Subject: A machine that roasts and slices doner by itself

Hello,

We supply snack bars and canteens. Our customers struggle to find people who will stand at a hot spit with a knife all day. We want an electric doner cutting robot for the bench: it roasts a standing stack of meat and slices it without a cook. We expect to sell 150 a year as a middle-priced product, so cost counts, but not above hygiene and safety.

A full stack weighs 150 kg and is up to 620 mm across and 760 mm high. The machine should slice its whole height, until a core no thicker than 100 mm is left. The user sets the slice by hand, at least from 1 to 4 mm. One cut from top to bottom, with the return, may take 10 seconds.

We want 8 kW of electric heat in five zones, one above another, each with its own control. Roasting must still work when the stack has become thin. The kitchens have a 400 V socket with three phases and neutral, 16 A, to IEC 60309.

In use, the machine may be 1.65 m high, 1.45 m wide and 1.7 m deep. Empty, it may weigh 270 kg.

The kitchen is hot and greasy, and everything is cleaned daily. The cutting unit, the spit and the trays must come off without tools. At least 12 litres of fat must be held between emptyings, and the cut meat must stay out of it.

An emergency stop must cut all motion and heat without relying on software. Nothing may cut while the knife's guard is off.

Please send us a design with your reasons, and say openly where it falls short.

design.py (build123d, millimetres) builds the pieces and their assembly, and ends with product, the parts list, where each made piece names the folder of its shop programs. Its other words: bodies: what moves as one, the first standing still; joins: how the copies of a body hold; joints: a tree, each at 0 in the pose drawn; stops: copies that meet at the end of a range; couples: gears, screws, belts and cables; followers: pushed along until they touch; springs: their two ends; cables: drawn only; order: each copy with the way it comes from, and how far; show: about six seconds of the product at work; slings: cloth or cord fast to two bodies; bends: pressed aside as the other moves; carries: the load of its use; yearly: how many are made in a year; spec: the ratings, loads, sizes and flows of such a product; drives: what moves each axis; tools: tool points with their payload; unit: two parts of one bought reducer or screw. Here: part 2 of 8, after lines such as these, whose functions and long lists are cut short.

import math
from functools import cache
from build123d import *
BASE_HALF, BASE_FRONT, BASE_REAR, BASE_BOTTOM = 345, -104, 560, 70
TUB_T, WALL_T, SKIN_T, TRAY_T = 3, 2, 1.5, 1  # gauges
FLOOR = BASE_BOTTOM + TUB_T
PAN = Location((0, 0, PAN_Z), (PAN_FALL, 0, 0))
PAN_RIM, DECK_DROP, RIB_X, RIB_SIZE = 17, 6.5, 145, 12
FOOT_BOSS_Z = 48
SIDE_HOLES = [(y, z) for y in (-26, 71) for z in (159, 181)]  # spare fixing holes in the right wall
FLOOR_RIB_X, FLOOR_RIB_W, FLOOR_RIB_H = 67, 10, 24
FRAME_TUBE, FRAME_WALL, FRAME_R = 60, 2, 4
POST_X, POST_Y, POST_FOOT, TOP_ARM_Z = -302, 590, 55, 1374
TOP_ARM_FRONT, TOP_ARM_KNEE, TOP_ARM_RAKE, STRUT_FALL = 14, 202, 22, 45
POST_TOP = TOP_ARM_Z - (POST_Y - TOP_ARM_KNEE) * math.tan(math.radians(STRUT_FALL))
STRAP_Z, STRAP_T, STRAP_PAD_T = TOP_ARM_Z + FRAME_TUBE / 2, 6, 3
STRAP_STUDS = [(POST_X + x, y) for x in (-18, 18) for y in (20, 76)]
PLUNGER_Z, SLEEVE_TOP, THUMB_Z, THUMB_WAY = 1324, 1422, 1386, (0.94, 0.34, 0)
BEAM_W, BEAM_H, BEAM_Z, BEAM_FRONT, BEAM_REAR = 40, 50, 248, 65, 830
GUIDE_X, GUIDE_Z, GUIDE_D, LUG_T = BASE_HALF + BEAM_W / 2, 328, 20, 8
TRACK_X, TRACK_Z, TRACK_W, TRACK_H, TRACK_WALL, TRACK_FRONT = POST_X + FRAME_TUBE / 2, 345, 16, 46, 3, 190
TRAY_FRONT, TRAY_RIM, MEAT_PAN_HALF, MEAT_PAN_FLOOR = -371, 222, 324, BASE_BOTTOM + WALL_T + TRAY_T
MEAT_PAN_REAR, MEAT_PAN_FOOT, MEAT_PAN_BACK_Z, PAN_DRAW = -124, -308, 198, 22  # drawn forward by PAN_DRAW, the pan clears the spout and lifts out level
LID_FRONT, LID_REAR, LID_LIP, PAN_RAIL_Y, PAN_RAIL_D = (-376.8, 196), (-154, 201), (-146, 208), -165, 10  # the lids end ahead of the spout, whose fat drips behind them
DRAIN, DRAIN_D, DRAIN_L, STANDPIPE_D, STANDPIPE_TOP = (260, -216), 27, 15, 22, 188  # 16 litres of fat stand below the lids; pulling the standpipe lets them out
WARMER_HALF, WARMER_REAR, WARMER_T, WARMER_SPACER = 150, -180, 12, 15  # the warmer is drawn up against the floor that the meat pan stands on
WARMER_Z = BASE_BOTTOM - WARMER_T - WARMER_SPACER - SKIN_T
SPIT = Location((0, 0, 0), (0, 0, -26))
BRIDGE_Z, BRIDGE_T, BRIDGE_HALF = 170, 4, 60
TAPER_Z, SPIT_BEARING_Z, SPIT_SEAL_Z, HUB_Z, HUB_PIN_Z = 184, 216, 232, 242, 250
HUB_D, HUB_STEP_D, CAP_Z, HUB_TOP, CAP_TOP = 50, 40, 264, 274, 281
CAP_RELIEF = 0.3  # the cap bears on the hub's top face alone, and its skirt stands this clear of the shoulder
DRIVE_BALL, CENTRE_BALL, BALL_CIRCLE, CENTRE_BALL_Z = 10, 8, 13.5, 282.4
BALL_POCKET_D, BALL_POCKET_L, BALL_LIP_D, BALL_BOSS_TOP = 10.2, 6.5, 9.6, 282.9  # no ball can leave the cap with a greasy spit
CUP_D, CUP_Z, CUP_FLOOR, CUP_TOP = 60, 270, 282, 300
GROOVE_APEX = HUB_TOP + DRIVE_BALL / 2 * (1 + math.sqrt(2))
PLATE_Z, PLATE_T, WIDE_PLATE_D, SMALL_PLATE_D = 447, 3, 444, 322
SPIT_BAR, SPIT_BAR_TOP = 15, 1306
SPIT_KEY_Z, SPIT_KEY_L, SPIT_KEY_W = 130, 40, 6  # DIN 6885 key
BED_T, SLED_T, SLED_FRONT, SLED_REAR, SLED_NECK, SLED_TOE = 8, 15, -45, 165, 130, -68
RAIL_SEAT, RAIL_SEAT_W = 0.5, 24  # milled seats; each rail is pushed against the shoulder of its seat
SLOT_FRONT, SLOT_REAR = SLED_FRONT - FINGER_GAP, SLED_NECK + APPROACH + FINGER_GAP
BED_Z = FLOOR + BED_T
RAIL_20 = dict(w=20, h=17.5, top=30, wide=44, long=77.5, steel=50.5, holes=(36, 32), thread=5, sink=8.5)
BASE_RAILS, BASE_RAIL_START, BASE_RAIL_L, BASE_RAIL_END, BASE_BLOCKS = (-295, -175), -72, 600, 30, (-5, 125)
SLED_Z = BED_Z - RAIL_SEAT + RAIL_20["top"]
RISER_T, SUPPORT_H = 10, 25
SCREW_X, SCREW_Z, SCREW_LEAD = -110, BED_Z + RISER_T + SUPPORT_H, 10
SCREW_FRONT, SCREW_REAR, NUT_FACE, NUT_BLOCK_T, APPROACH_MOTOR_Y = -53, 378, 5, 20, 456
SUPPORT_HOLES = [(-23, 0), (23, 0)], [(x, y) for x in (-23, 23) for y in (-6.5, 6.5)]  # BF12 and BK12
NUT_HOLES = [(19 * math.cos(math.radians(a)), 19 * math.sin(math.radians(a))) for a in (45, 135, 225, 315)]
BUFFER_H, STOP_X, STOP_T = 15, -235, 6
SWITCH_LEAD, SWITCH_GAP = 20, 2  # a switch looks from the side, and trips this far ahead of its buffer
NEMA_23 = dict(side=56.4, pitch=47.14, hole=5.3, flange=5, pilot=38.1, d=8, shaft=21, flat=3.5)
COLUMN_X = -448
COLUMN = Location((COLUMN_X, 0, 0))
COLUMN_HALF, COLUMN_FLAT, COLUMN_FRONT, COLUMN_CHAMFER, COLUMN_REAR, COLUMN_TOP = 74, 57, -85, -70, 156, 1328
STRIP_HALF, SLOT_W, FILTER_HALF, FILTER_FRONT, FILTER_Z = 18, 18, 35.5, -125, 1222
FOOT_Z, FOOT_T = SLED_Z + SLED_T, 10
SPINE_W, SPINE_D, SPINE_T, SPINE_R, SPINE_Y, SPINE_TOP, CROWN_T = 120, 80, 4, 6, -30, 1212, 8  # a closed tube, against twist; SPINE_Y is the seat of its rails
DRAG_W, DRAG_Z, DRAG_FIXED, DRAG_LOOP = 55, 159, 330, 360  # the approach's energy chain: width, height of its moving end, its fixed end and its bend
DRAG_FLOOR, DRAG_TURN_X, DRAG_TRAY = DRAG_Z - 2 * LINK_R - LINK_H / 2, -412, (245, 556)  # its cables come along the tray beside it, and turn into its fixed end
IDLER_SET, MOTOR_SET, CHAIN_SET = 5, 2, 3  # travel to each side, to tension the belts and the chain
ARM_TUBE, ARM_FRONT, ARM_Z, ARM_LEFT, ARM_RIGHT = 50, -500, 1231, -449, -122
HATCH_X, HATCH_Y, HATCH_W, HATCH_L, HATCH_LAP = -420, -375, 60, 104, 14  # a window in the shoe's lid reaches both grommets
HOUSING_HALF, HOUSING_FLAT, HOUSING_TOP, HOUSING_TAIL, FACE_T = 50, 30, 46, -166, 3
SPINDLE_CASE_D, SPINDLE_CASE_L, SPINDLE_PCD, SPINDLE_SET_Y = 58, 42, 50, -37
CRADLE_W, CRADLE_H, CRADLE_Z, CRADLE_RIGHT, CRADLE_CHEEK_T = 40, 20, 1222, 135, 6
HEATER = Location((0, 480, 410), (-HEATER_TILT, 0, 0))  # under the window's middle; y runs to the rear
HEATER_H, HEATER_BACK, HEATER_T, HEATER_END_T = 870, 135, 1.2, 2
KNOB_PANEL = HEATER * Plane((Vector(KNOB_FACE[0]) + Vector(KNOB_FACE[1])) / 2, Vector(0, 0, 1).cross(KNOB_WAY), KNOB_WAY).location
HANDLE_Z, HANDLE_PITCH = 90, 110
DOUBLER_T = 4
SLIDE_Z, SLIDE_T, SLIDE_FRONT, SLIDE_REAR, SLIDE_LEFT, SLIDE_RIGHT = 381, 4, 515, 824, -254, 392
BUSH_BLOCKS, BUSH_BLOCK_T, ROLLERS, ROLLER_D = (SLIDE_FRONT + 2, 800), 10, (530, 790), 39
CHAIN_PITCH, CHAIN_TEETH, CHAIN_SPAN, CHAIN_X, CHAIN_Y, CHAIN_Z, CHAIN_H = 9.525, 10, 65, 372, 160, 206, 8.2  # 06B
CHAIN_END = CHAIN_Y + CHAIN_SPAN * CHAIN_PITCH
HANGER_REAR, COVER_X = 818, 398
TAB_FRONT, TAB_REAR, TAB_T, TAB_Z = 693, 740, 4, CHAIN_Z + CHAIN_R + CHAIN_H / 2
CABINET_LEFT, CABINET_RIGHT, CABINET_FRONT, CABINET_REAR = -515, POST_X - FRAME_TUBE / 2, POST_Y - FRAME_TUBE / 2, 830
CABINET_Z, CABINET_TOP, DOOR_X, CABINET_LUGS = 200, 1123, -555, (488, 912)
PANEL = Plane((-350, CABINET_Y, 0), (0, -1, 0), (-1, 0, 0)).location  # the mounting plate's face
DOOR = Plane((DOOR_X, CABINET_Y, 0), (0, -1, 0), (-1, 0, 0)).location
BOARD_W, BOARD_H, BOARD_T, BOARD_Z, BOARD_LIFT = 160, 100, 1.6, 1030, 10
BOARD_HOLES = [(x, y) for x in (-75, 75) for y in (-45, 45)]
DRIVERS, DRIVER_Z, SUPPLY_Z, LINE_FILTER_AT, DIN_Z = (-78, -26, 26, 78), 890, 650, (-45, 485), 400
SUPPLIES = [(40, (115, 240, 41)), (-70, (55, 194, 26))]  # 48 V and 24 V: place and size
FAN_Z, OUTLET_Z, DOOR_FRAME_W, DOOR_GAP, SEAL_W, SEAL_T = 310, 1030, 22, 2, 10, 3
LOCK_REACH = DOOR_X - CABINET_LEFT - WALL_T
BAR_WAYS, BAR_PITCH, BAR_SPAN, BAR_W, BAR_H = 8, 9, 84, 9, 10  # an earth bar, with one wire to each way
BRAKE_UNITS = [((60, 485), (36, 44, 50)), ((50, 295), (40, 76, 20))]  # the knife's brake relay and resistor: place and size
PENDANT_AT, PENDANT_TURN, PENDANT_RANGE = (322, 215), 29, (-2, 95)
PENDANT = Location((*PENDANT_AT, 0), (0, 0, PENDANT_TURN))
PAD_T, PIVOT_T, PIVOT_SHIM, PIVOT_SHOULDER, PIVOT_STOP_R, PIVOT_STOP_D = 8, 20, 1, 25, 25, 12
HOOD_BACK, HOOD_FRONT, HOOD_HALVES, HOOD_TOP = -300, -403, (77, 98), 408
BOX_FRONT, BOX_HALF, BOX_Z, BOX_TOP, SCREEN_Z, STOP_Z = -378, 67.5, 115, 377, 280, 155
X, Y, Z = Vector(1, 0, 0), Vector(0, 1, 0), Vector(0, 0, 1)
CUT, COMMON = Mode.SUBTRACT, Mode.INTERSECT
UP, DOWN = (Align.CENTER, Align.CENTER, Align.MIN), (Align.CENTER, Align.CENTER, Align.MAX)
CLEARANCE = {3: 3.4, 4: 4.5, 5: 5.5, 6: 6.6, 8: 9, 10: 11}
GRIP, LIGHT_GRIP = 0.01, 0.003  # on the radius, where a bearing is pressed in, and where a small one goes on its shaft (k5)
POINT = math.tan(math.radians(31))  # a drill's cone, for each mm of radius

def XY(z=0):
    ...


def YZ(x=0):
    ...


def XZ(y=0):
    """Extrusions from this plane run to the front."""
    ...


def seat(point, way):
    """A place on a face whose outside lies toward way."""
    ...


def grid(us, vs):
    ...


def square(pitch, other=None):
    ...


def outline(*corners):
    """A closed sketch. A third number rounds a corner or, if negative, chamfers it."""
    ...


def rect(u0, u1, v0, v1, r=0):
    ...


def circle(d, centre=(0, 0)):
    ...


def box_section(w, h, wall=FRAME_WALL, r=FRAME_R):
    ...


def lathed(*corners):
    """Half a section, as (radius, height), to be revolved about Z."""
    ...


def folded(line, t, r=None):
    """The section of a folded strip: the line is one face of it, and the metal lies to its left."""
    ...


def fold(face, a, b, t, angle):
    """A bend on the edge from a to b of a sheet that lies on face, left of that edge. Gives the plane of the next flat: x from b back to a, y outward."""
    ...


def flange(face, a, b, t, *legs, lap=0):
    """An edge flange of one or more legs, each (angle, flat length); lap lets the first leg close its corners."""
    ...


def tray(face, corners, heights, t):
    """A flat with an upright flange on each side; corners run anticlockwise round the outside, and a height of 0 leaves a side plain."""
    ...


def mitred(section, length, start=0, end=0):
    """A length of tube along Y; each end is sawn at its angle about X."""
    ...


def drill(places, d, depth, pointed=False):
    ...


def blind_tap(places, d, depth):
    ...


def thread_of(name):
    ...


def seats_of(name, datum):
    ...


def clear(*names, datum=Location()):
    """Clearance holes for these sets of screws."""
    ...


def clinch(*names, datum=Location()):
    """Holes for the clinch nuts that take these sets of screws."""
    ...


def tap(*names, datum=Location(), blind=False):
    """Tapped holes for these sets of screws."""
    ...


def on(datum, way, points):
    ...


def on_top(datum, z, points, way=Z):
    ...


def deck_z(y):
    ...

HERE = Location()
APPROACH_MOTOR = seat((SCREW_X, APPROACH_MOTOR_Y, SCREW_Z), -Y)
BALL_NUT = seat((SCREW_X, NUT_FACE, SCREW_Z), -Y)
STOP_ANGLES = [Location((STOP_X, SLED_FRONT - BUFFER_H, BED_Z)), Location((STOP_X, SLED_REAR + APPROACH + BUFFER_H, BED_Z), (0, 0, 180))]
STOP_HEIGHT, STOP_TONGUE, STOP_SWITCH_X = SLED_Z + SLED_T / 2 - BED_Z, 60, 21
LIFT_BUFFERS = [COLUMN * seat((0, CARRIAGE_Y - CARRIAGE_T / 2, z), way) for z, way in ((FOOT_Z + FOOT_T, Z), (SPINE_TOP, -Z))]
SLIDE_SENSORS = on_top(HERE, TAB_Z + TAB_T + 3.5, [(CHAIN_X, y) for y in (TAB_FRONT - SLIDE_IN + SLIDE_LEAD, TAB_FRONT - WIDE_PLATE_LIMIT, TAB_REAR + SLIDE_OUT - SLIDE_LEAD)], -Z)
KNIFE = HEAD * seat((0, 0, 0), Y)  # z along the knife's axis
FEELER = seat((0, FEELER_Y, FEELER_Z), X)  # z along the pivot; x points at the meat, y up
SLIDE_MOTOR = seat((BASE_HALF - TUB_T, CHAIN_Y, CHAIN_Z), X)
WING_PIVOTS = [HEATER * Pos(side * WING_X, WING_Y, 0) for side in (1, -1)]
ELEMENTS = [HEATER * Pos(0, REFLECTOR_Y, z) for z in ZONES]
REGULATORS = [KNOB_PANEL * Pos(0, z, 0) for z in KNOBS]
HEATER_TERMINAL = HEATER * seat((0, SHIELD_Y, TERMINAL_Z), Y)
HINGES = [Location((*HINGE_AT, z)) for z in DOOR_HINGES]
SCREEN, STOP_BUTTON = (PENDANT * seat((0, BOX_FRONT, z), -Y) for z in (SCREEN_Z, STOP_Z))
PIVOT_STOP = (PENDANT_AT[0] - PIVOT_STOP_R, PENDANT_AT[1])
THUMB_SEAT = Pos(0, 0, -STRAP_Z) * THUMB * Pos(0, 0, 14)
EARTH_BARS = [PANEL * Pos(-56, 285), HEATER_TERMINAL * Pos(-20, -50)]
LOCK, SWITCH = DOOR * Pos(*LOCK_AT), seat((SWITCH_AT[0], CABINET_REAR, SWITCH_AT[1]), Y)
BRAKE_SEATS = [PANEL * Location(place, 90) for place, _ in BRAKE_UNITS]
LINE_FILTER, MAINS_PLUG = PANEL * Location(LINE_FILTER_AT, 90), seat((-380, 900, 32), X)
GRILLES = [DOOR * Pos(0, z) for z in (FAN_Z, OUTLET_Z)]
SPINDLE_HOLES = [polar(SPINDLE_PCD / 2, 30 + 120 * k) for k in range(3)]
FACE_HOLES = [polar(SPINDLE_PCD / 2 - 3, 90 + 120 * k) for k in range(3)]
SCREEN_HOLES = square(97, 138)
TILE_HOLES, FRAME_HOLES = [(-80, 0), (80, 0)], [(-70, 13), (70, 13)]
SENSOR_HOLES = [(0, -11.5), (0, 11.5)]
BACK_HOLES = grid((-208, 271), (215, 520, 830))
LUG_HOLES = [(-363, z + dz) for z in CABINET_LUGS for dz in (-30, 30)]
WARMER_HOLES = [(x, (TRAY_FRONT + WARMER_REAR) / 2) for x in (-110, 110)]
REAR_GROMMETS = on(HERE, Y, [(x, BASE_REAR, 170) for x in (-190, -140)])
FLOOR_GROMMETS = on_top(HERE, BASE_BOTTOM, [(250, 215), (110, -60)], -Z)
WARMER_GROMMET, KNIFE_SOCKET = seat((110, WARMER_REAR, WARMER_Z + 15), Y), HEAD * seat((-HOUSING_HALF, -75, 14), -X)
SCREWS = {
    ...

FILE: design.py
    "Cap edge screw": ("ISO7380 M4x8", on_top(COLUMN, COLUMN_TOP + WALL_T, grid((-27, 0, 27), (-76,)))),
    "Cap bolt": ("ISO4017 M6x10", on_top(COLUMN, COLUMN_TOP + WALL_T, grid((-14, 14), (-26,)) + [(0, 144)])),
    "Column back screw": ("ISO7380 M4x10", on(COLUMN, Y, [(x, COLUMN_REAR - SKIN_T, z) for x, z in grid((-20, 20), (FOOT_Z + FOOT_T / 2, SPINE_TOP + CROWN_T / 2))])),
    "Skin screw": ("ISO7380 M4x6", on(COLUMN, Y, [(x, COLUMN_REAR, z) for x, z in grid((-60, 60), (250, 680, 1110))])),
    "Skin foot screw": ("ISO7380 M4x12", [COLUMN * seat((side * x, y, FOOT_Z + FOOT_T / 2), out) for x, y, out in ((46, COLUMN_FRONT, -Y), (60, COLUMN_REAR, Y)) for side in (-1, 1)]),
    "Strip screw": ("ISO7380 M4x10", on(COLUMN, -Y, [(0, COLUMN_FRONT, FOOT_Z + FOOT_T / 2)])),
    "Filter screw": ("ISO7380 M5x8", on(COLUMN, -Y, [(x, FILTER_FRONT, FILTER_Z + 13) for x in (-26, 26)])),
    "Sensor screw": ("ISO4762 M3x25", on_top(FEELER, ARM_RIGHT - 19, SENSOR_HOLES, -Z)),
    "Hatch screw": ("ISO7380 M4x6", on_top(Pos(HATCH_X, HATCH_Y), ARM_Z + 2 * WALL_T, square(HATCH_W - 20, HATCH_L + HATCH_LAP))),
    "Arm cap screw": ("ISO7380 M4x6", on(HERE, Y, [(ARM_LEFT + 15, ARM_FRONT + ARM_TUBE, ARM_Z + ARM_TUBE / 2)])),
    "Shield screw": ("ISO7380 M5x50", on(HERE, -Y, [(x, ARM_FRONT - SKIN_T, CRADLE_Z + CRADLE_H / 2) for x in (-78, 96)])),
    "Face screw": ("ISO7380 M4x10", on_top(KNIFE, 0, FACE_HOLES)),
    "Knife motor screw": ("ISO4762 M4x16", on_top(KNIFE, -FACE_T - SPINDLE_CASE_L - 7, SPINDLE_HOLES, -Z)),
    "Spindle set screw": ("ISO4026 M3x4", [KNIFE * seat((0, 6.5, SPINDLE_SET_Y), Y)]),
    "Spindle plug": ("ISO4026 M5x8", [KNIFE * seat((0, SPINDLE_CASE_D / 2, SPINDLE_SET_Y), Y)]),  # shuts the way to the set screw, in food-grade thread sealant
    "Bush block bolt": ("ISO4017 M5x16", on_top(HERE, SLIDE_Z, [(GUIDE_X + x, y + BUSH_BLOCK_T / 2) for y in BUSH_BLOCKS for x in (-17, 5)])),
    "Tie bolt": ("ISO4017 M5x10", on_top(HERE, SLIDE_Z, [(GUIDE_X, y) for y in (626, 735)])),
    "Chain tab screw": ("ISO7380 M4x8", on(HERE, X, [(SLIDE_RIGHT + TAB_T, y, 272) for y in (TAB_FRONT + 12, TAB_REAR - 12)])),
    "Chain clamp screw": ("ISO4762 M3x16", on_top(HERE, TAB_Z - CHAIN_H - TAB_T, grid((CHAIN_X - 8.5, CHAIN_X + 8.5), ((TAB_FRONT + TAB_REAR) / 2,)), -Z)),
    "Frame screw": ("ISO7380 M4x6", on_top(HEATER, 0, FRAME_HOLES, -Z) + on_top(HEATER, HEATER_H, FRAME_HOLES)),
    "Tile screw": ("ISO7380 M4x12", [zone * seat((x, -8, z), -Y) for zone in ELEMENTS for x, z in TILE_HOLES]),
    "Regulator screw": ("ISO7380 M4x6", [knob * Pos(0, y, 0) for knob in REGULATORS for y in (-14, 14)]),
    "Handle screw": ("ISO7380 M6x10", on_top(KNOB_PANEL, -HEATER_T, [(0, HANDLE_Z + side * HANDLE_PITCH / 2) for side in (-1, 1)], -Z)),
    "Terminal screw": ("ISO4762 M4x14", on_top(HEATER_TERMINAL, 10, grid((-35, 35), (0,)))),
    "Heater bar screw": ("ISO4762 M4x14", on_top(EARTH_BARS[1], BAR_H, grid((-BAR_SPAN / 2, BAR_SPAN / 2), (0,)))),
    "Wing post screw": ("ISO7380 M5x16", [pivot * seat((0, 0, -DOUBLER_T), -Z) for pivot in WING_PIVOTS]),
    "Back screw": ("ISO7380 M5x8", on(HEATER, Y, [(x, HEATER_BACK + HEATER_END_T, z) for x, z in BACK_HOLES])),
    "Cabinet bolt": ("ISO4017 M6x12", on(HERE, -Y, [(x, CABINET_FRONT - 3, z) for x, z in LUG_HOLES])),
    "Board screw": ("ISO7380 M3x6", on_top(PANEL * Pos(0, BOARD_Z, 0), BOARD_LIFT + BOARD_T, BOARD_HOLES)),
    "Driver screw": ("ISO7380 M4x6", on_top(PANEL, 2, grid(DRIVERS, (DRIVER_Z - 66, DRIVER_Z + 66)))),
    "Supply screw": ("ISO7380 M4x6", on_top(PANEL, 2, [(x, SUPPLY_Z + side * (size[1] / 2 + 7)) for x, size in SUPPLIES for side in (-1, 1)])),
    "Line filter screw": ("ISO7380 M4x6", on_top(LINE_FILTER, 2, grid((0,), (-52, 52)))),
    "Top hat screw": ("ISO7380 M4x6", on_top(PANEL, 1, grid((-90, 90), (DIN_Z,)))),
    "Cabinet bar screw": ("ISO4762 M4x14", on_top(EARTH_BARS[0], BAR_H, grid((-BAR_SPAN / 2, BAR_SPAN / 2), (0,)))),
    "Brake unit screw": ("ISO7380 M4x6", [place * Pos(0, side * (size[1] / 2 + 7), 2) for place, (_, size) in zip(BRAKE_SEATS, BRAKE_UNITS) for side in (-1, 1)]),
    "Fan screw": ("ISO7380 M4x16", on_top(DOOR * Pos(0, FAN_Z, 0), 4, square(105))),
    "Outlet screw": ("ISO7380 M4x10", on_top(GRILLES[1], 4, square(105))),
    "Cabinet front screw": ("ISO7380 M4x6", on(HERE, -Y, [(-424, CABINET_FRONT, z) for z in (371, 398)])),
    "Tub side screw": ("ISO7380 M4x6", on(HERE, X, [(BASE_HALF, -26, 227), (BASE_HALF, 550, 89)])),
    "Flange screw": ("ISO7380 M4x6", on(HERE, X, [(SLIDE_RIGHT, y, z) for y, z in ((709, 358), (721, 345), (733, 358))])),
    "Hinge screw": ("ISO7380 M5x8", [hinge * seat((14, -1, z), Y) for hinge in HINGES for z in (-13, 13)]),
    "Door hinge screw": ("ISO7380 M5x8", [hinge * seat((-14, -1, z), Y) for hinge in HINGES for z in (-13, 13)]),
    "Screen screw": ("ISO4762 M3x6", on_top(SCREEN, -SKIN_T, SCREEN_HOLES, -Z)),
    "Lock screw": ("ISO7380 M5x10", [LOCK * seat((0, 0, LOCK_REACH - 3), -Z)]),
    "Box screw": ("ISO7380 M4x6", on_top(PENDANT, BOX_Z, grid((-35, 35), (HOOD_BACK - 22,)), -Z)),
}


# ---------------------------------------------------------------- base
def make_base_tub():
    with BuildPart() as tub:
        extrude(XZ(BASE_REAR) * folded([(-BASE_HALF, 320), (-BASE_HALF, BASE_BOTTOM), (BASE_HALF, BASE_BOTTOM), (BASE_HALF, 320)], TUB_T), BASE_REAR - BASE_FRONT)
        split(bisect_by=Plane(PAN).offset(PAN_RIM), keep=Keep.BOTTOM)
        extrude(YZ(-BASE_HALF) * rect(SLOT_FRONT, SLOT_REAR, SLED_Z - 2, FOOT_Z + 2, 2), TUB_T, mode=CUT)  # the sled's slot
        tap("Brush screw", "Tub side screw")
        drill(on(HERE, X, [(BASE_HALF, y, z) for y, z in SIDE_HOLES]), 5.5, TUB_T)
        drill([SLIDE_MOTOR * Pos(0, 0, TUB_T)], 13, TUB_T)
        drill(FLOOR_GROMMETS, 25, TUB_T)
        drill([Pos(*PENDANT_AT, FLOOR)], CLEARANCE[10], TUB_T)
        clear("Slide motor screw")
        clinch("Bed screw", "Bridge screw")
    return tub.part


def make_floor_rib():  # carries the spit's load to the end walls
    with BuildPart() as rib:
        extrude(XZ(BASE_REAR - WALL_T) * rect(-FLOOR_RIB_W / 2, FLOOR_RIB_W / 2, FLOOR, FLOOR + FLOOR_RIB_H), BASE_REAR - BASE_FRONT - 2 * WALL_T)
    return rib.part


def end_wall(line):
    half = BASE_HALF - TUB_T
    extrude(YZ(-half) * folded(line, WALL_T), 2 * half)
    for side in (-1, 1):
        extrude(XZ(BASE_REAR) * outline((side * half, FLOOR), (side * (half - 3), FLOOR), (side * half, FLOOR + 3)), BASE_REAR - BASE_FRONT, mode=CUT)
    clinch("Deck screw")


def make_front_wall():
    with BuildPart() as wall:
        end_wall([(BASE_FRONT + 22, deck_z(BASE_FRONT + 22)), (BASE_FRONT, deck_z(BASE_FRONT)), (BASE_FRONT, FLOOR)])
    return wall.part


def make_rear_wall():
    with BuildPart() as wall:
        end_wall([(BASE_REAR, FLOOR), (BASE_REAR, deck_z(BASE_REAR)), (BASE_REAR - 22, deck_z(BASE_REAR - 22))])
        drill(REAR_GROMMETS, 25, WALL_T)
        extrude([XZ(BASE_REAR) * rect(x - 3, x + 3, 120, 200, 3) for x in range(0, 241, 20)], WALL_T, mode=CUT)  # vents
    return wall.part


def make_deck():
    with BuildPart() as deck:
        extrude(XY(-DECK_DROP) * rect(TUB_T + 0.5 - BASE_HALF, BASE_HALF - TUB_T - 0.5, BASE_FRONT + 2, BASE_REAR - 1, 2), SKIN_T)
        drill([HERE], 63, 10)
        clear("Deck screw", datum=PAN)
    return deck.part


def make_deck_seal():  # grips the spit's housing, so that fat runs off the deck and not into the base
    with BuildPart() as seal:
        extrude(XY(-DECK_DROP) * circle(80), -SKIN_T)
        drill([HERE], 59.4, 10)
    return seal.part


def make_foot_boss():
    with BuildPart() as boss:
        revolve(lathed((6, 0), (12.5, 0, -0.5), (12.5, BASE_BOTTOM - FOOT_BOSS_Z, -0.5), (6, BASE_BOTTOM - FOOT_BOSS_Z)), Axis.Z)
    return boss.part


def make_drip_pan():
    left, right, front, rear, wall = -335, 331, -107, 503, PAN_RIM - 3 * TRAY_T
    with BuildPart() as pan:
        extrude(rect(left, right, front, rear), TRAY_T)
        flange(XY(), (left, rear), (left, front), TRAY_T, (90, wall), (-90, 24))
        side, long = fold(XY(), (right, front), (right, rear), TRAY_T, 90), rear - front
        extrude(side * rect(0, long, 0, wall), TRAY_T)
        extrude(fold(side, (long, wall), (0, wall), TRAY_T, -90) * outline((0, 0), (long, 0), (long, 48, 3), (long - 140, 48, 8), (long - 158, 9, 2), (0, 9)), TRAY_T)
        flange(XY(), (right, rear), (SLIDE_LEFT + 20, rear), TRAY_T, (90, 37), (-90, 48))
        flange(XY(), (-320, front), (320, front), TRAY_T, (-42, 45))  # the spout over the meat pan
        for a, b in ((left + 1, -321), (321, right - 1)):  # lips turn the fat in the corners toward the spout
            flange(XY(), (a, front), (b, front), TRAY_T, (90, wall - 4))
        drill([Pos(0, 0, TRAY_T)], 67, TRAY_T)
    return pan.part


def make_pan_rib():
    with BuildPart() as rib:
        mitred(rect(-RIB_SIZE / 2, RIB_SIZE / 2, -RIB_SIZE / 2, RIB_SIZE / 2, 1), 570, start=30)
    return rib.part


def make_pan_collar():
    with BuildPart() as collar:
        revolve(lathed((33.5, 0), (35, 0), (35, 9), (33.5, 9)), Axis.Z)
    return collar.part


def make_post():
    with BuildPart() as post:
        mitred(box_section(FRAME_TUBE, FRAME_TUBE), POST_TOP - POST_FOOT, start=-STRUT_FALL / 2)
    return post.part


def make_strut():
    with BuildPart() as strut:
        mitred(box_section(FRAME_TUBE, FRAME_TUBE), (POST_Y - TOP_ARM_KNEE) / math.cos(math.radians(STRUT_FALL)), -STRUT_FALL / 2, STRUT_FALL / 2)
    return strut.part


def make_top_arm():
    with BuildPart() as arm:
        mitred(box_section(FRAME_TUBE, FRAME_TUBE), TOP_ARM_KNEE - TOP_ARM_FRONT, -TOP_ARM_RAKE, STRUT_FALL / 2)
    return arm.part


def make_top_arm_cap():
    with BuildPart() as cap:
        extrude(rect(-FRAME_TUBE / 2, FRAME_TUBE / 2, -32, 31, FRAME_R), WALL_T)
    return cap.part


def make_strap():
    with BuildPart() as strap:
        extrude(XY(STRAP_Z) * outline((POST_X - 34, 2, 6), (POST_X + 50, 2, 40), (-45, -16, 60), (46, -22, 6), (46, 22, 6), (-45, 20, 60), (POST_X + 60, 66, 60), (POST_X + 30, 94, 8), (POST_X - 34, 94, 6)), STRAP_T)
        drill(on_top(HERE, STRAP_Z + STRAP_T, STRAP_STUDS), 11, STRAP_T)  # wide, to centre the top bearing over the spit
        drill([Pos(0, 0, STRAP_Z + STRAP_T)], 24.3, STRAP_T)
    return strap.part


def make_strap_pad():
    with BuildPart() as pad:
        extrude(rect(POST_X - 29, POST_X + 29, 7, 89, 6), STRAP_PAD_T)
        drill(on_top(HERE, STRAP_PAD_T, STRAP_STUDS), CLEARANCE[8], STRAP_PAD_T)
    return pad.part


def make_top_sleeve():
    with BuildPart() as sleeve:
        revolve(lathed((9.1, -30, -0.5), (14, -30, -1), (14, 0), (12, 0), (12, SLEEVE_TOP - STRAP_Z, -1), (9.1, SLEEVE_TOP - STRAP_Z, -0.5)), Axis.Z)
        drill([THUMB_SEAT], 5, 10)
    return sleeve.part


def make_plunger():
    with BuildPart() as plunger:
        revolve(lathed((0, 40 + 5.5 * POINT), (5.5, 40), (5.5, 15), (5.98, 15), (5.98, 0, -0.3), (9, 0, -1), (9, 106), (10.5, 106), (10.5, 126), (15.5, 142), (15.5, 146, -1), (0, 146)), Axis.Z)
    return plunger.part


def make_rear_leg():
    with BuildPart() as leg:
        mitred(box_section(FRAME_TUBE, 80, r=14), BEAM_Z - POST_FOOT)
    return leg.part


def make_cross_member():
    with BuildPart() as member:
        mitred(box_section(FRAME_TUBE, FRAME_TUBE), BASE_HALF - TRACK_X)
    return member.part


def make_guide_beam():
    with BuildPart() as beam:
        extrude(XZ(BEAM_REAR) * Pos(GUIDE_X, BEAM_Z + BEAM_H / 2) * box_section(BEAM_W, BEAM_H, 3, 4), BEAM_REAR - BEAM_FRONT)
        drill(SLIDE_SENSORS, 8, 25)
    return beam.part


def make_front_lug():
    with BuildPart() as lug:
        extrude(XZ(BEAM_FRONT) * outline((BASE_HALF, BEAM_Z, 3), (BASE_HALF + BEAM_W, BEAM_Z, 3), (BASE_HALF + BEAM_W, GUIDE_Z + 20, 20), (BASE_HALF, GUIDE_Z + 20, 20)), LUG_T)
        drill([seat((GUIDE_X, BEAM_FRONT, GUIDE_Z), Y)], GUIDE_D + 0.3, LUG_T)
    return lug.part


def make_rear_lug():
    with BuildPart() as lug:
        extrude(XZ(BEAM_REAR) * outline((BASE_HALF + 4, BEAM_Z + BEAM_H), (BASE_HALF + BEAM_W - 4, BEAM_Z + BEAM_H), (BASE_HALF + BEAM_W - 4, GUIDE_Z + 16, 16), (BASE_HALF + 4, GUIDE_Z + 16, 16)), LUG_T)
        clear("Guide bar screw")
    return lug.part


def make_guide_bar():
    with BuildPart() as bar:
        extrude(XZ(BEAM_REAR - LUG_T) * circle(GUIDE_D, (GUIDE_X, GUIDE_Z)), BEAM_REAR - BEAM_FRONT + 2)
        tap("Guide bar screw", blind=True)
    return bar.part


def make_track():
    x, top, low = TRACK_X, TRACK_Z + TRACK_H / 2, TRACK_Z - TRACK_H / 2
    with BuildPart() as track:
        extrude(XZ(CABINET_REAR) * rect(x, x + TRACK_W, low, top), CABINET_REAR - TRACK_FRONT)
        extrude(XZ(CABINET_REAR) * rect(x + TRACK_WALL, x + TRACK_W, low + TRACK_WALL, top - TRACK_WALL), CABINET_REAR - TRACK_FRONT, mode=CUT)
        clear("Track stop screw")
    return track.part

def make_idler_hanger():
    with BuildPart() as hanger:
        extrude(YZ(BASE_HALF) * outline((CHAIN_END - 24, BEAM_Z), (CHAIN_END - 24, 152, 3), (CHAIN_END + 14, 152, 3), (CHAIN_END + 14, 166), (HANGER_REAR, 166, 3), (HANGER_REAR, BEAM_Z)), 3)
        extrude(YZ(BASE_HALF) * rect(CHAIN_END - CHAIN_SET - 3.3, CHAIN_END + CHAIN_SET + 3.3, CHAIN_Z - 3.3, CHAIN_Z + 3.3, 3.3), 3, mode=CUT)  # tensions the chain
    return hanger.part


def make_idler_cover():  # covers the idler's nut, which an open spanner reaches from below
    rear, knee, heel, zone = HANGER_REAR - 6, 218, 168, 2 * WALL_T
    with BuildPart() as cover:
        extrude(YZ(COVER_X) * outline((rear, heel), (rear, knee), (rear - 28, BEAM_Z - 4, 3), (754, BEAM_Z - 4, 3), (754, 150, 2), (768, 150, 2), (768, heel, 2)), WALL_T)
        flange(YZ(COVER_X), (rear, heel), (rear, knee), WALL_T, (-90, COVER_X + WALL_T - zone - BASE_HALF - BEAM_W))
    return cover.part


def make_cabinet_lug():
    with BuildPart() as lug:
        extrude(XZ(CABINET_FRONT) * rect(-374, POST_X + 10, CABINET_LUGS[0] - 45, CABINET_LUGS[0] + 45, 3), 3)
        clear("Cabinet bolt")
    return lug.part


def make_pivot_pad():
    with BuildPart() as pad:
        extrude(XY(BASE_BOTTOM - PAD_T) * rect(PENDANT_AT[0] - 40, PENDANT_AT[0] + 15, PENDANT_AT[1] - 35, PENDANT_AT[1] + 35, 5), PAD_T)
        drill([Pos(*PENDANT_AT, BASE_BOTTOM)], 10, PAD_T)
        drill([Pos(*PIVOT_STOP, BASE_BOTTOM)], PIVOT_STOP_D, PAD_T)
    return pad.part


def make_pendant_stop():  # welded from the back of its pad
    with BuildPart() as peg:
        extrude(XY(BASE_BOTTOM - 1) * circle(PIVOT_STOP_D), -20)
    return peg.part


# ---------------------------------------------------------------- meat trays
def make_tray_housing():
    zone = 2 * WALL_T
    front, half, low, high = TRAY_FRONT + zone, BASE_HALF - zone, (-364, 136), (BASE_FRONT, 197)
    with BuildPart() as housing:
        extrude(XY(BASE_BOTTOM) * rect(-half, half, front, BASE_FRONT), WALL_T)
        flange(XY(BASE_BOTTOM), (-half, front), (half, front), WALL_T, (90, 62), (-90, 10), lap=1.2)
        fold(XY(BASE_BOTTOM), (half, front), (half, BASE_FRONT), WALL_T, 90)
        fold(XY(BASE_BOTTOM), (-half, BASE_FRONT), (-half, front), WALL_T, 90)
        side = outline((front, BASE_BOTTOM + zone), (BASE_FRONT, BASE_BOTTOM + zone), high, low, (TRAY_FRONT + WALL_T + 0.5, low[1] - 4), (TRAY_FRONT + WALL_T + 0.5, BASE_BOTTOM + zone))
        lip = [tuple(Vector(low) + (Vector(high) - Vector(low)) * f)[:2] for f in (0.76, 0.04)]
        for x, angle in ((BASE_HALF - WALL_T, 90), (-BASE_HALF, -90)):
            extrude(YZ(x) * side, WALL_T)
            flange(YZ(x), *lip, WALL_T, (angle, 10))
        r = DRAIN_D / 2 + 1  # the pan's drain passes here, and stops the pan when it is pushed home
        extrude(XY(BASE_BOTTOM) * Pos(*DRAIN) * rect(-r, r, -r - PAN_DRAW - 2, r - 0.5, r), WALL_T, mode=CUT)
    return housing.part


def make_warmer_box():
    with BuildPart() as box:
        tray(XY(WARMER_Z), [(-WARMER_HALF, TRAY_FRONT + 4), (WARMER_HALF, TRAY_FRONT + 4), (WARMER_HALF, WARMER_REAR), (-WARMER_HALF, WARMER_REAR)], [BASE_BOTTOM - WARMER_Z - 0.3] * 4, SKIN_T)
        drill([WARMER_GROMMET], 11, SKIN_T)  # for the lead
        drill(on_top(HERE, WARMER_Z, WARMER_HOLES, -Z), CLEARANCE[5], SKIN_T)
    return box.part


MEAT_PAN = [(MEAT_PAN_REAR, MEAT_PAN_BACK_Z), (MEAT_PAN_REAR, MEAT_PAN_FLOOR), (MEAT_PAN_FOOT, MEAT_PAN_FLOOR), (-392, TRAY_RIM), (-415, TRAY_RIM), (-415, TRAY_RIM - 13)]


def make_meat_pan():
    with BuildPart() as pan:
        extrude(YZ(-MEAT_PAN_HALF) * folded(MEAT_PAN, TRAY_T), 2 * MEAT_PAN_HALF)
        drill([Pos(*DRAIN, MEAT_PAN_FLOOR)], DRAIN_D, TRAY_T)
    return pan.part


def pan_end(x, side):
    top, low, rear, foot, (front, lip) = TRAY_RIM - 2 * TRAY_T, MEAT_PAN_FLOOR - TRAY_T, MEAT_PAN_REAR, MEAT_PAN_FOOT, MEAT_PAN[-1]
    extrude(YZ(x) * outline((front, top), (front, lip), (-386.5, lip), (foot - 1, low), (rear + 1, low), (rear + 1, top)), TRAY_T)
    flange(YZ(x), (rear + 1, top), (front, top), TRAY_T, (90 * side, 30), (90 * side, 11))


def make_right_pan_end():
    with BuildPart() as end:
        pan_end(MEAT_PAN_HALF, 1)
    return end.part


def make_left_pan_end():
    with BuildPart() as end:
        pan_end(-MEAT_PAN_HALF - TRAY_T, -1)
    return end.part


def make_strainer():  # keeps scraps from the drain
    top, rear, front = MEAT_PAN_FLOOR + 10, MEAT_PAN_REAR - 3, MEAT_PAN_FOOT + 3
    with BuildPart() as strainer:
        extrude(YZ(3 - MEAT_PAN_HALF) * folded([(rear, MEAT_PAN_FLOOR), (rear, top), (front, top), (front, MEAT_PAN_FLOOR)], TRAY_T), 2 * MEAT_PAN_HALF - 6)
        with Locations((0, DRAIN[1], top)):
            with GridLocations(40, 40, 15, 4):
                Cylinder(3, TRAY_T, align=DOWN, mode=CUT)
        drill([Pos(*DRAIN, top)], STANDPIPE_D + 3, TRAY_T)
    return strainer.part


LID = Plane((0, *LID_FRONT), X, (0, LID_FRONT[1] - LID_REAR[1], LID_REAR[0] - LID_FRONT[0]))  # its underside, which falls to the front
PAN_RAIL = LID.location * Pos(0, PAN_RAIL_Y - LID_FRONT[0], -PAN_RAIL_D / 2)


def make_pan_lid():  # the slices lie on it, above the fat
    with BuildPart() as lid:
        extrude(YZ(0.5) * folded([(-402, TRAY_RIM), (-391.5, TRAY_RIM), LID_FRONT, LID_REAR, LID_LIP], TRAY_T), MEAT_PAN_HALF - 1)
        extrude([LID * rect(x - 15, x + 15, 7, 11, 2) for x in range(42, 283, 60)], TRAY_T, mode=CUT)  # what runs off the slices leaves here
    return lid.part


def make_pan_rail():  # ties the pan's ends, and carries the lids
    with BuildPart() as rail:
        extrude(YZ() * circle(PAN_RAIL_D), MEAT_PAN_HALF, both=True)
    return rail.part


def make_flare():
    left, right, front, rear, rise, face = -340, 338, -414, -110, 14, XY(TRAY_RIM)
    with BuildPart() as flare:
        extrude(face * outline((left, front), (right, front), (right, rear), (327, rear), (327, -403, 1), (-327, -403, 1), (-327, rear), (left, rear)), TRAY_T)
        extrude(fold(face, (left, front), (right, front), TRAY_T, rise) * outline((0, 0), (right - left, 0), (right - left, 90, 30), (0, 90, 75)), TRAY_T)
        extrude(fold(face, (right, front), (right, rear), TRAY_T, 2 * rise) * outline((0, 0), (rear - front + 36, 0), (rear - front - 30, 40, 150), (0, 40, 3)), TRAY_T)
        flange(face, (left, rear), (left, front), TRAY_T, (rise, 10))
    return flare.part


# ---------------------------------------------------------------- spit and its drive
def make_spit_bridge():
    top, foot = BRIDGE_Z + BRIDGE_T, FLOOR + BRIDGE_T
    with BuildPart() as bridge:
        extrude(YZ(-BRIDGE_HALF) * folded([(104, foot), (81, foot), (81, top), (-58, top), (-58, foot), (-81, foot)], BRIDGE_T), 2 * BRIDGE_HALF)
        drill([Pos(0, 0, top)], 32, BRIDGE_T)
        clear("Bridge screw", "Reducer screw")
    return bridge.part


def make_spit_housing():  # seats for a 32004, a 6005 and a 25 x 47 seal
    foot, top = BRIDGE_Z + BRIDGE_T, HUB_Z - 2
    with BuildPart() as housing:
        revolve(lathed((18, foot), (45, foot, -0.5), (45, foot + 8, -0.5), (30, foot + 8), (30, top, -0.5), (23.5 - GRIP, top, -0.5), (23.5 - GRIP, SPIT_BEARING_Z), (21 - GRIP, SPIT_BEARING_Z, -0.5), (21 - GRIP, TAPER_Z), (18, TAPER_Z)), Axis.Z)
        clear("Reducer screw")
    return housing.part


def make_spit_shaft():
    with BuildPart() as shaft:
        revolve(lathed((0, 96), (8.98, 96, -1), (8.98, 178), (10 + GRIP, 178, -0.5), (10 + GRIP, TAPER_Z + 15), (12.5 + GRIP / 2, TAPER_Z + 15, -0.5), (12.5 + GRIP / 2, HUB_Z, -1), (9.98, HUB_Z), (9.98, HUB_Z + 16, -1), (0, HUB_Z + 16)), Axis.Z)
        extrude(YZ(5.5) * rect(-SPIT_KEY_W / 2, SPIT_KEY_W / 2, SPIT_KEY_Z - SPIT_KEY_L / 2, SPIT_KEY_Z + SPIT_KEY_L / 2, SPIT_KEY_W / 2), 5, mode=CUT)
        drill([seat((11, 0, HUB_PIN_Z), X)], 6, 22)
    return shaft.part


def make_drive_hub():
    shoulder = CAP_Z - CAP_RELIEF
    with BuildPart() as hub:
        revolve(lathed((0, HUB_Z + 17), (10.03, HUB_Z + 17, -0.4), (10.03, HUB_Z, -0.5), (HUB_D / 2, HUB_Z, -1), (HUB_D / 2, shoulder, -0.5), (HUB_STEP_D / 2 - 0.05, shoulder, -0.4), (HUB_STEP_D / 2 - 0.05, HUB_TOP, -0.5), (0, HUB_TOP)), Axis.Z)
        drill([Pos(0, side * BALL_CIRCLE, HUB_TOP) for side in (-1, 1)], DRIVE_BALL + 0.2, 3, pointed=True)  # a quarter turn of the cap lets the drive balls sink in here
        drill([seat((HUB_D / 2, 0, HUB_PIN_Z), X)], 6, HUB_D)
        drill(seats_of("Cap set screw", SPIT), 5.2, thread_of("Cap set screw")[1] - 0.7 * POINT, pointed=True)  # the set screws stand in these and drive the cap
    return hub.part


CENTRE_SEAT_Z = CENTRE_BALL_Z - CENTRE_BALL / 2 * math.hypot(1, POINT)  # the point of the drilled cone that the centre ball stands in


def make_hub_cap():  # the drive balls go in from below, and stay under a lip; the centre ball is pressed in
    with BuildPart() as cap:
        revolve(lathed((0, HUB_TOP), (HUB_STEP_D / 2, HUB_TOP, -0.4), (HUB_STEP_D / 2, CAP_Z, -0.5), (HUB_D / 2, CAP_Z, -0.5), (HUB_D / 2, CAP_TOP, -2), (6, CAP_TOP), (4.7, BALL_BOSS_TOP), (0, BALL_BOSS_TOP)), Axis.Z)
        drill([Pos(0, 0, BALL_BOSS_TOP)], CENTRE_BALL - 2 * GRIP, BALL_BOSS_TOP - CENTRE_SEAT_Z - (CENTRE_BALL / 2 - GRIP) * POINT, pointed=True)
        pockets = on_top(HERE, HUB_TOP, grid((-BALL_CIRCLE, BALL_CIRCLE), (0,)), -Z)
        drill(pockets, BALL_LIP_D, CAP_TOP - HUB_TOP)
        drill(pockets, BALL_POCKET_D, BALL_POCKET_L, pointed=True)
        drill(seats_of("Cap set screw", SPIT), 5, 7)
    return cap.part


GROOVE_HALF, GROOVE_FLAT = 2.5, 0.1


def make_spit_cup():
    apex, depth = CENTRE_BALL_Z + CENTRE_BALL / math.sqrt(2), GROOVE_APEX - CUP_FLOOR
    with BuildPart() as cup:
        revolve(lathed((0, apex), (apex - CUP_FLOOR, CUP_FLOOR), (HUB_D / 2 + 0.5, CUP_FLOOR), (HUB_D / 2 + 0.5, CUP_Z, -1.5), (CUP_D / 2, CUP_Z, -1), (CUP_D / 2, CUP_TOP), (CUP_D / 2 - 2.1, CUP_TOP), (CUP_D / 2 - 2.1, CUP_TOP + 6, -1), (0, CUP_TOP + 6)), Axis.Z)
        with BuildSketch(XY(CUP_FLOOR)):  # the V-grooves end short of the wall
            with Locations((-BALL_CIRCLE, 0), (BALL_CIRCLE, 0)):
                SlotCenterToCenter(2 * GROOVE_HALF, 2 * depth)
        extrude(amount=depth - GROOVE_FLAT / 2, taper=45, mode=CUT)
    return cup.part


def make_spit_tube():
    with BuildPart() as tube:
        revolve(lathed((CUP_D / 2 - 2, CUP_TOP), (CUP_D / 2, CUP_TOP), (CUP_D / 2, PLATE_Z - 4), (CUP_D / 2 - 2, PLATE_Z - 4)), Axis.Z)
    return tube.part


def make_spit_flange():  # welded to the bar from below, so that the meat plate lies flat
    half = SPIT_BAR / 2 + 0.15
    with BuildPart() as disc:
        with Locations((0, 0, PLATE_Z)):
            Cylinder(80, 4, align=DOWN)
        extrude(XY(PLATE_Z - 4) * rect(-half, half, -half, half, 0.5), 4, mode=CUT)
    return disc.part


def make_spit_bar():
    with BuildPart() as bar:
        extrude(XY(CUP_TOP + 6) * rect(-SPIT_BAR / 2, SPIT_BAR / 2, -SPIT_BAR / 2, SPIT_BAR / 2, 1), SPIT_BAR_TOP - CUP_TOP - 6)
        blind_tap([Pos(0, 0, SPIT_BAR_TOP)], 8, 16)
        drill([seat((0, -SPIT_BAR / 2, SPIT_BAR_TOP - 26), -Y)], 5, SPIT_BAR)
    return bar.part


def make_spit_tip():
    with BuildPart() as tip:
        revolve(lathed((0, -14), (4, -14, -1), (4, -3), (3, -3), (3, 0), (7, 0), (7, 2), (5, 6), (5, 38), (1, 45), (0, 45)), Axis.Z)
        drill([seat((5, 0, 11), X)], 3, 10)  # for a tommy bar
    return tip.part


def meat_plate(d):
    half, r = SPIT_BAR / 2 + 0.5, d / 2
    Cylinder(r, PLATE_T, align=UP)
    extrude(outline((-half, -half, 1), (r - 40, -half), (r + 1, -half - 9), (r + 1, half + 9), (r - 40, half), (-half, half, 1)), PLATE_T, mode=CUT)


def make_wide_plate():
    with BuildPart() as plate:
        meat_plate(WIDE_PLATE_D)
        drill([Pos(12 - WIDE_PLATE_D / 2, 0, PLATE_T)], 7, PLATE_T)  # a hook pulls it out by this when the stack is thin
    return plate.part


def make_small_plate():
    with BuildPart() as plate:
        meat_plate(SMALL_PLATE_D)
    return plate.part


# ---------------------------------------------------------------- approach axis
BED_SEATS = [(BASE_RAILS[0] - RAIL_20["w"] / 2, BASE_RAILS[0] - RAIL_20["w"] / 2 + RAIL_SEAT_W), (BASE_RAILS[1] + RAIL_20["w"] / 2 - RAIL_SEAT_W, BASE_RAILS[1] + RAIL_20["w"] / 2)]
BED_FRONT, BED_REAR = -80, 537


def make_rail_bed():
    with BuildPart() as bed:
        extrude(XY(FLOOR) * rect(-335, -75, BED_FRONT, BED_REAR, 6), BED_T)
        extrude(XY(FLOOR) * rect(STOP_X - 36, STOP_X + 36, 10, 460, 15), BED_T, mode=CUT)
        extrude([XY(BED_Z) * rect(*sides, BED_FRONT, BED_REAR) for sides in BED_SEATS], -RAIL_SEAT, mode=CUT)
        clear("Bed screw")
        tap("Base rail screw", "Support screw", "Motor angle screw", "Stop angle screw")
    return bed.part


def make_riser():  # drilled for the rear support; the front one takes its front pair of holes
    with BuildPart() as riser:
        extrude(rect(-33, 33, -17, 17, 3), RISER_T)
        drill(on_top(HERE, RISER_T, SUPPORT_HOLES[1]), CLEARANCE[6], RISER_T)
    return riser.part


def make_motor_angle():
    with BuildPart() as angle:
        extrude(YZ(SCREW_X - 32) * folded([(APPROACH_MOTOR_Y - 40, BED_Z), (APPROACH_MOTOR_Y, BED_Z), (APPROACH_MOTOR_Y, SCREW_Z + 33)], 3), 64)
        drill([APPROACH_MOTOR * Pos(0, 0, 3)], NEMA_23["pilot"] + 0.3, 3)
        clear("Motor angle screw", "Approach motor screw")
    return angle.part


def make_stop_angle():  # carries a buffer, and on its tongue a switch that looks down on the sled
    top, reach = STOP_TONGUE + STOP_T, BUFFER_H + SWITCH_LEAD + 11
    with BuildPart() as angle:
        extrude(YZ(-30) * folded([(reach, top), (-STOP_T, top), (-STOP_T, 0), (38, 0)], STOP_T, 2 * STOP_T), 60)
        extrude(XZ(reach) * rect(-30, 2 * STOP_SWITCH_X - 30, STOP_TONGUE - 2 * STOP_T - 1, top), reach + STOP_T, mode=CUT)
        drill([seat((-15, 0, STOP_HEIGHT), Y)], 6, STOP_T)
        drill([Pos(STOP_SWITCH_X, BUFFER_H + SWITCH_LEAD, top)], 8, STOP_T)
        clear("Stop angle screw", datum=STOP_ANGLES[0])
    return angle.part


def make_sled():
    with BuildPart() as sled:
        extrude(XY(SLED_Z) * outline((COLUMN_X - 64, SLED_TOE, 6), (COLUMN_X + 60, SLED_TOE, 6), (COLUMN_X + 60, SLED_FRONT, 8), (-148, SLED_FRONT, 4), (-148, SLED_REAR, 4), (-322, SLED_REAR, 4), (-322, SLED_NECK, 8), (COLUMN_X - 64, SLED_NECK, 6)), SLED_T)
        clear("Sled screw")
        tap("Nut block screw", "Foot plate screw")
        drill([LIFT_BUFFERS[0]], 9, FOOT_T + SLED_T)
    return sled.part


def make_nut_block():
    top, low = FOOT_Z + NUT_BLOCK_T, SCREW_Z - 27
    with BuildPart() as block:
        extrude(XZ(NUT_FACE) * outline((-202, FOOT_Z), (-146, FOOT_Z), (-146, low, 4), (SCREW_X + 30, low, 4), (SCREW_X + 30, top, 4), (-202, top, 2)), NUT_BLOCK_T)
        drill([BALL_NUT * Pos(0, 0, NUT_BLOCK_T)], 28.6, NUT_BLOCK_T)
        drill(on_top(BALL_NUT, NUT_BLOCK_T, NUT_HOLES), 5, NUT_BLOCK_T)
        clear("Nut block screw")
    return block.part


def make_chain_tray():  # the approach's energy chain rolls out on it, and the cables are tied down beside that
    left, low, (front, rear) = COLUMN_X - DRAG_W / 2 - 22, DRAG_FLOOR - SKIN_T, DRAG_TRAY
    with BuildPart() as channel:
        extrude(XZ(rear) * folded([(left, low + 16), (left, low), (-BASE_HALF, low), (-BASE_HALF, BASE_BOTTOM + 25)], SKIN_T), rear - front)
        extrude([XY(low) * rect(x - 1.5, x + 1.5, y - 4, y + 4, 1.5) for x, y in grid((-404, -377, -354), (370, 450, 530))], SKIN_T, mode=CUT)  # for the ties; they drain it too
        clinch("Drag foot screw")
    return channel.part


# ---------------------------------------------------------------- column
def column_plan(front, rear):
    """What fits inside the skins."""
    half = COLUMN_HALF - SKIN_T
    corner = [(half, COLUMN_CHAMFER + 2), (half - (COLUMN_CHAMFER + 2 - front) * 17 / 15, front)]
    return outline((-half, rear), (half, rear), *corner, *[(-x, y) for x, y in corner[::-1]])


COLUMN_INSIDE = COLUMN_REAR - SKIN_T - WALL_T


def make_foot_plate():
    with BuildPart() as plate:
        extrude(XY(FOOT_Z) * column_plan(COLUMN_FRONT + SKIN_T, COLUMN_INSIDE), FOOT_T)
        clear("Foot plate screw", datum=COLUMN)
        tap("Column back screw", "Skin foot screw", "Strip screw", datum=COLUMN, blind=True)
        drill([COLUMN.inverse() * LIFT_BUFFERS[0]], 6, FOOT_T)
    return plate.part
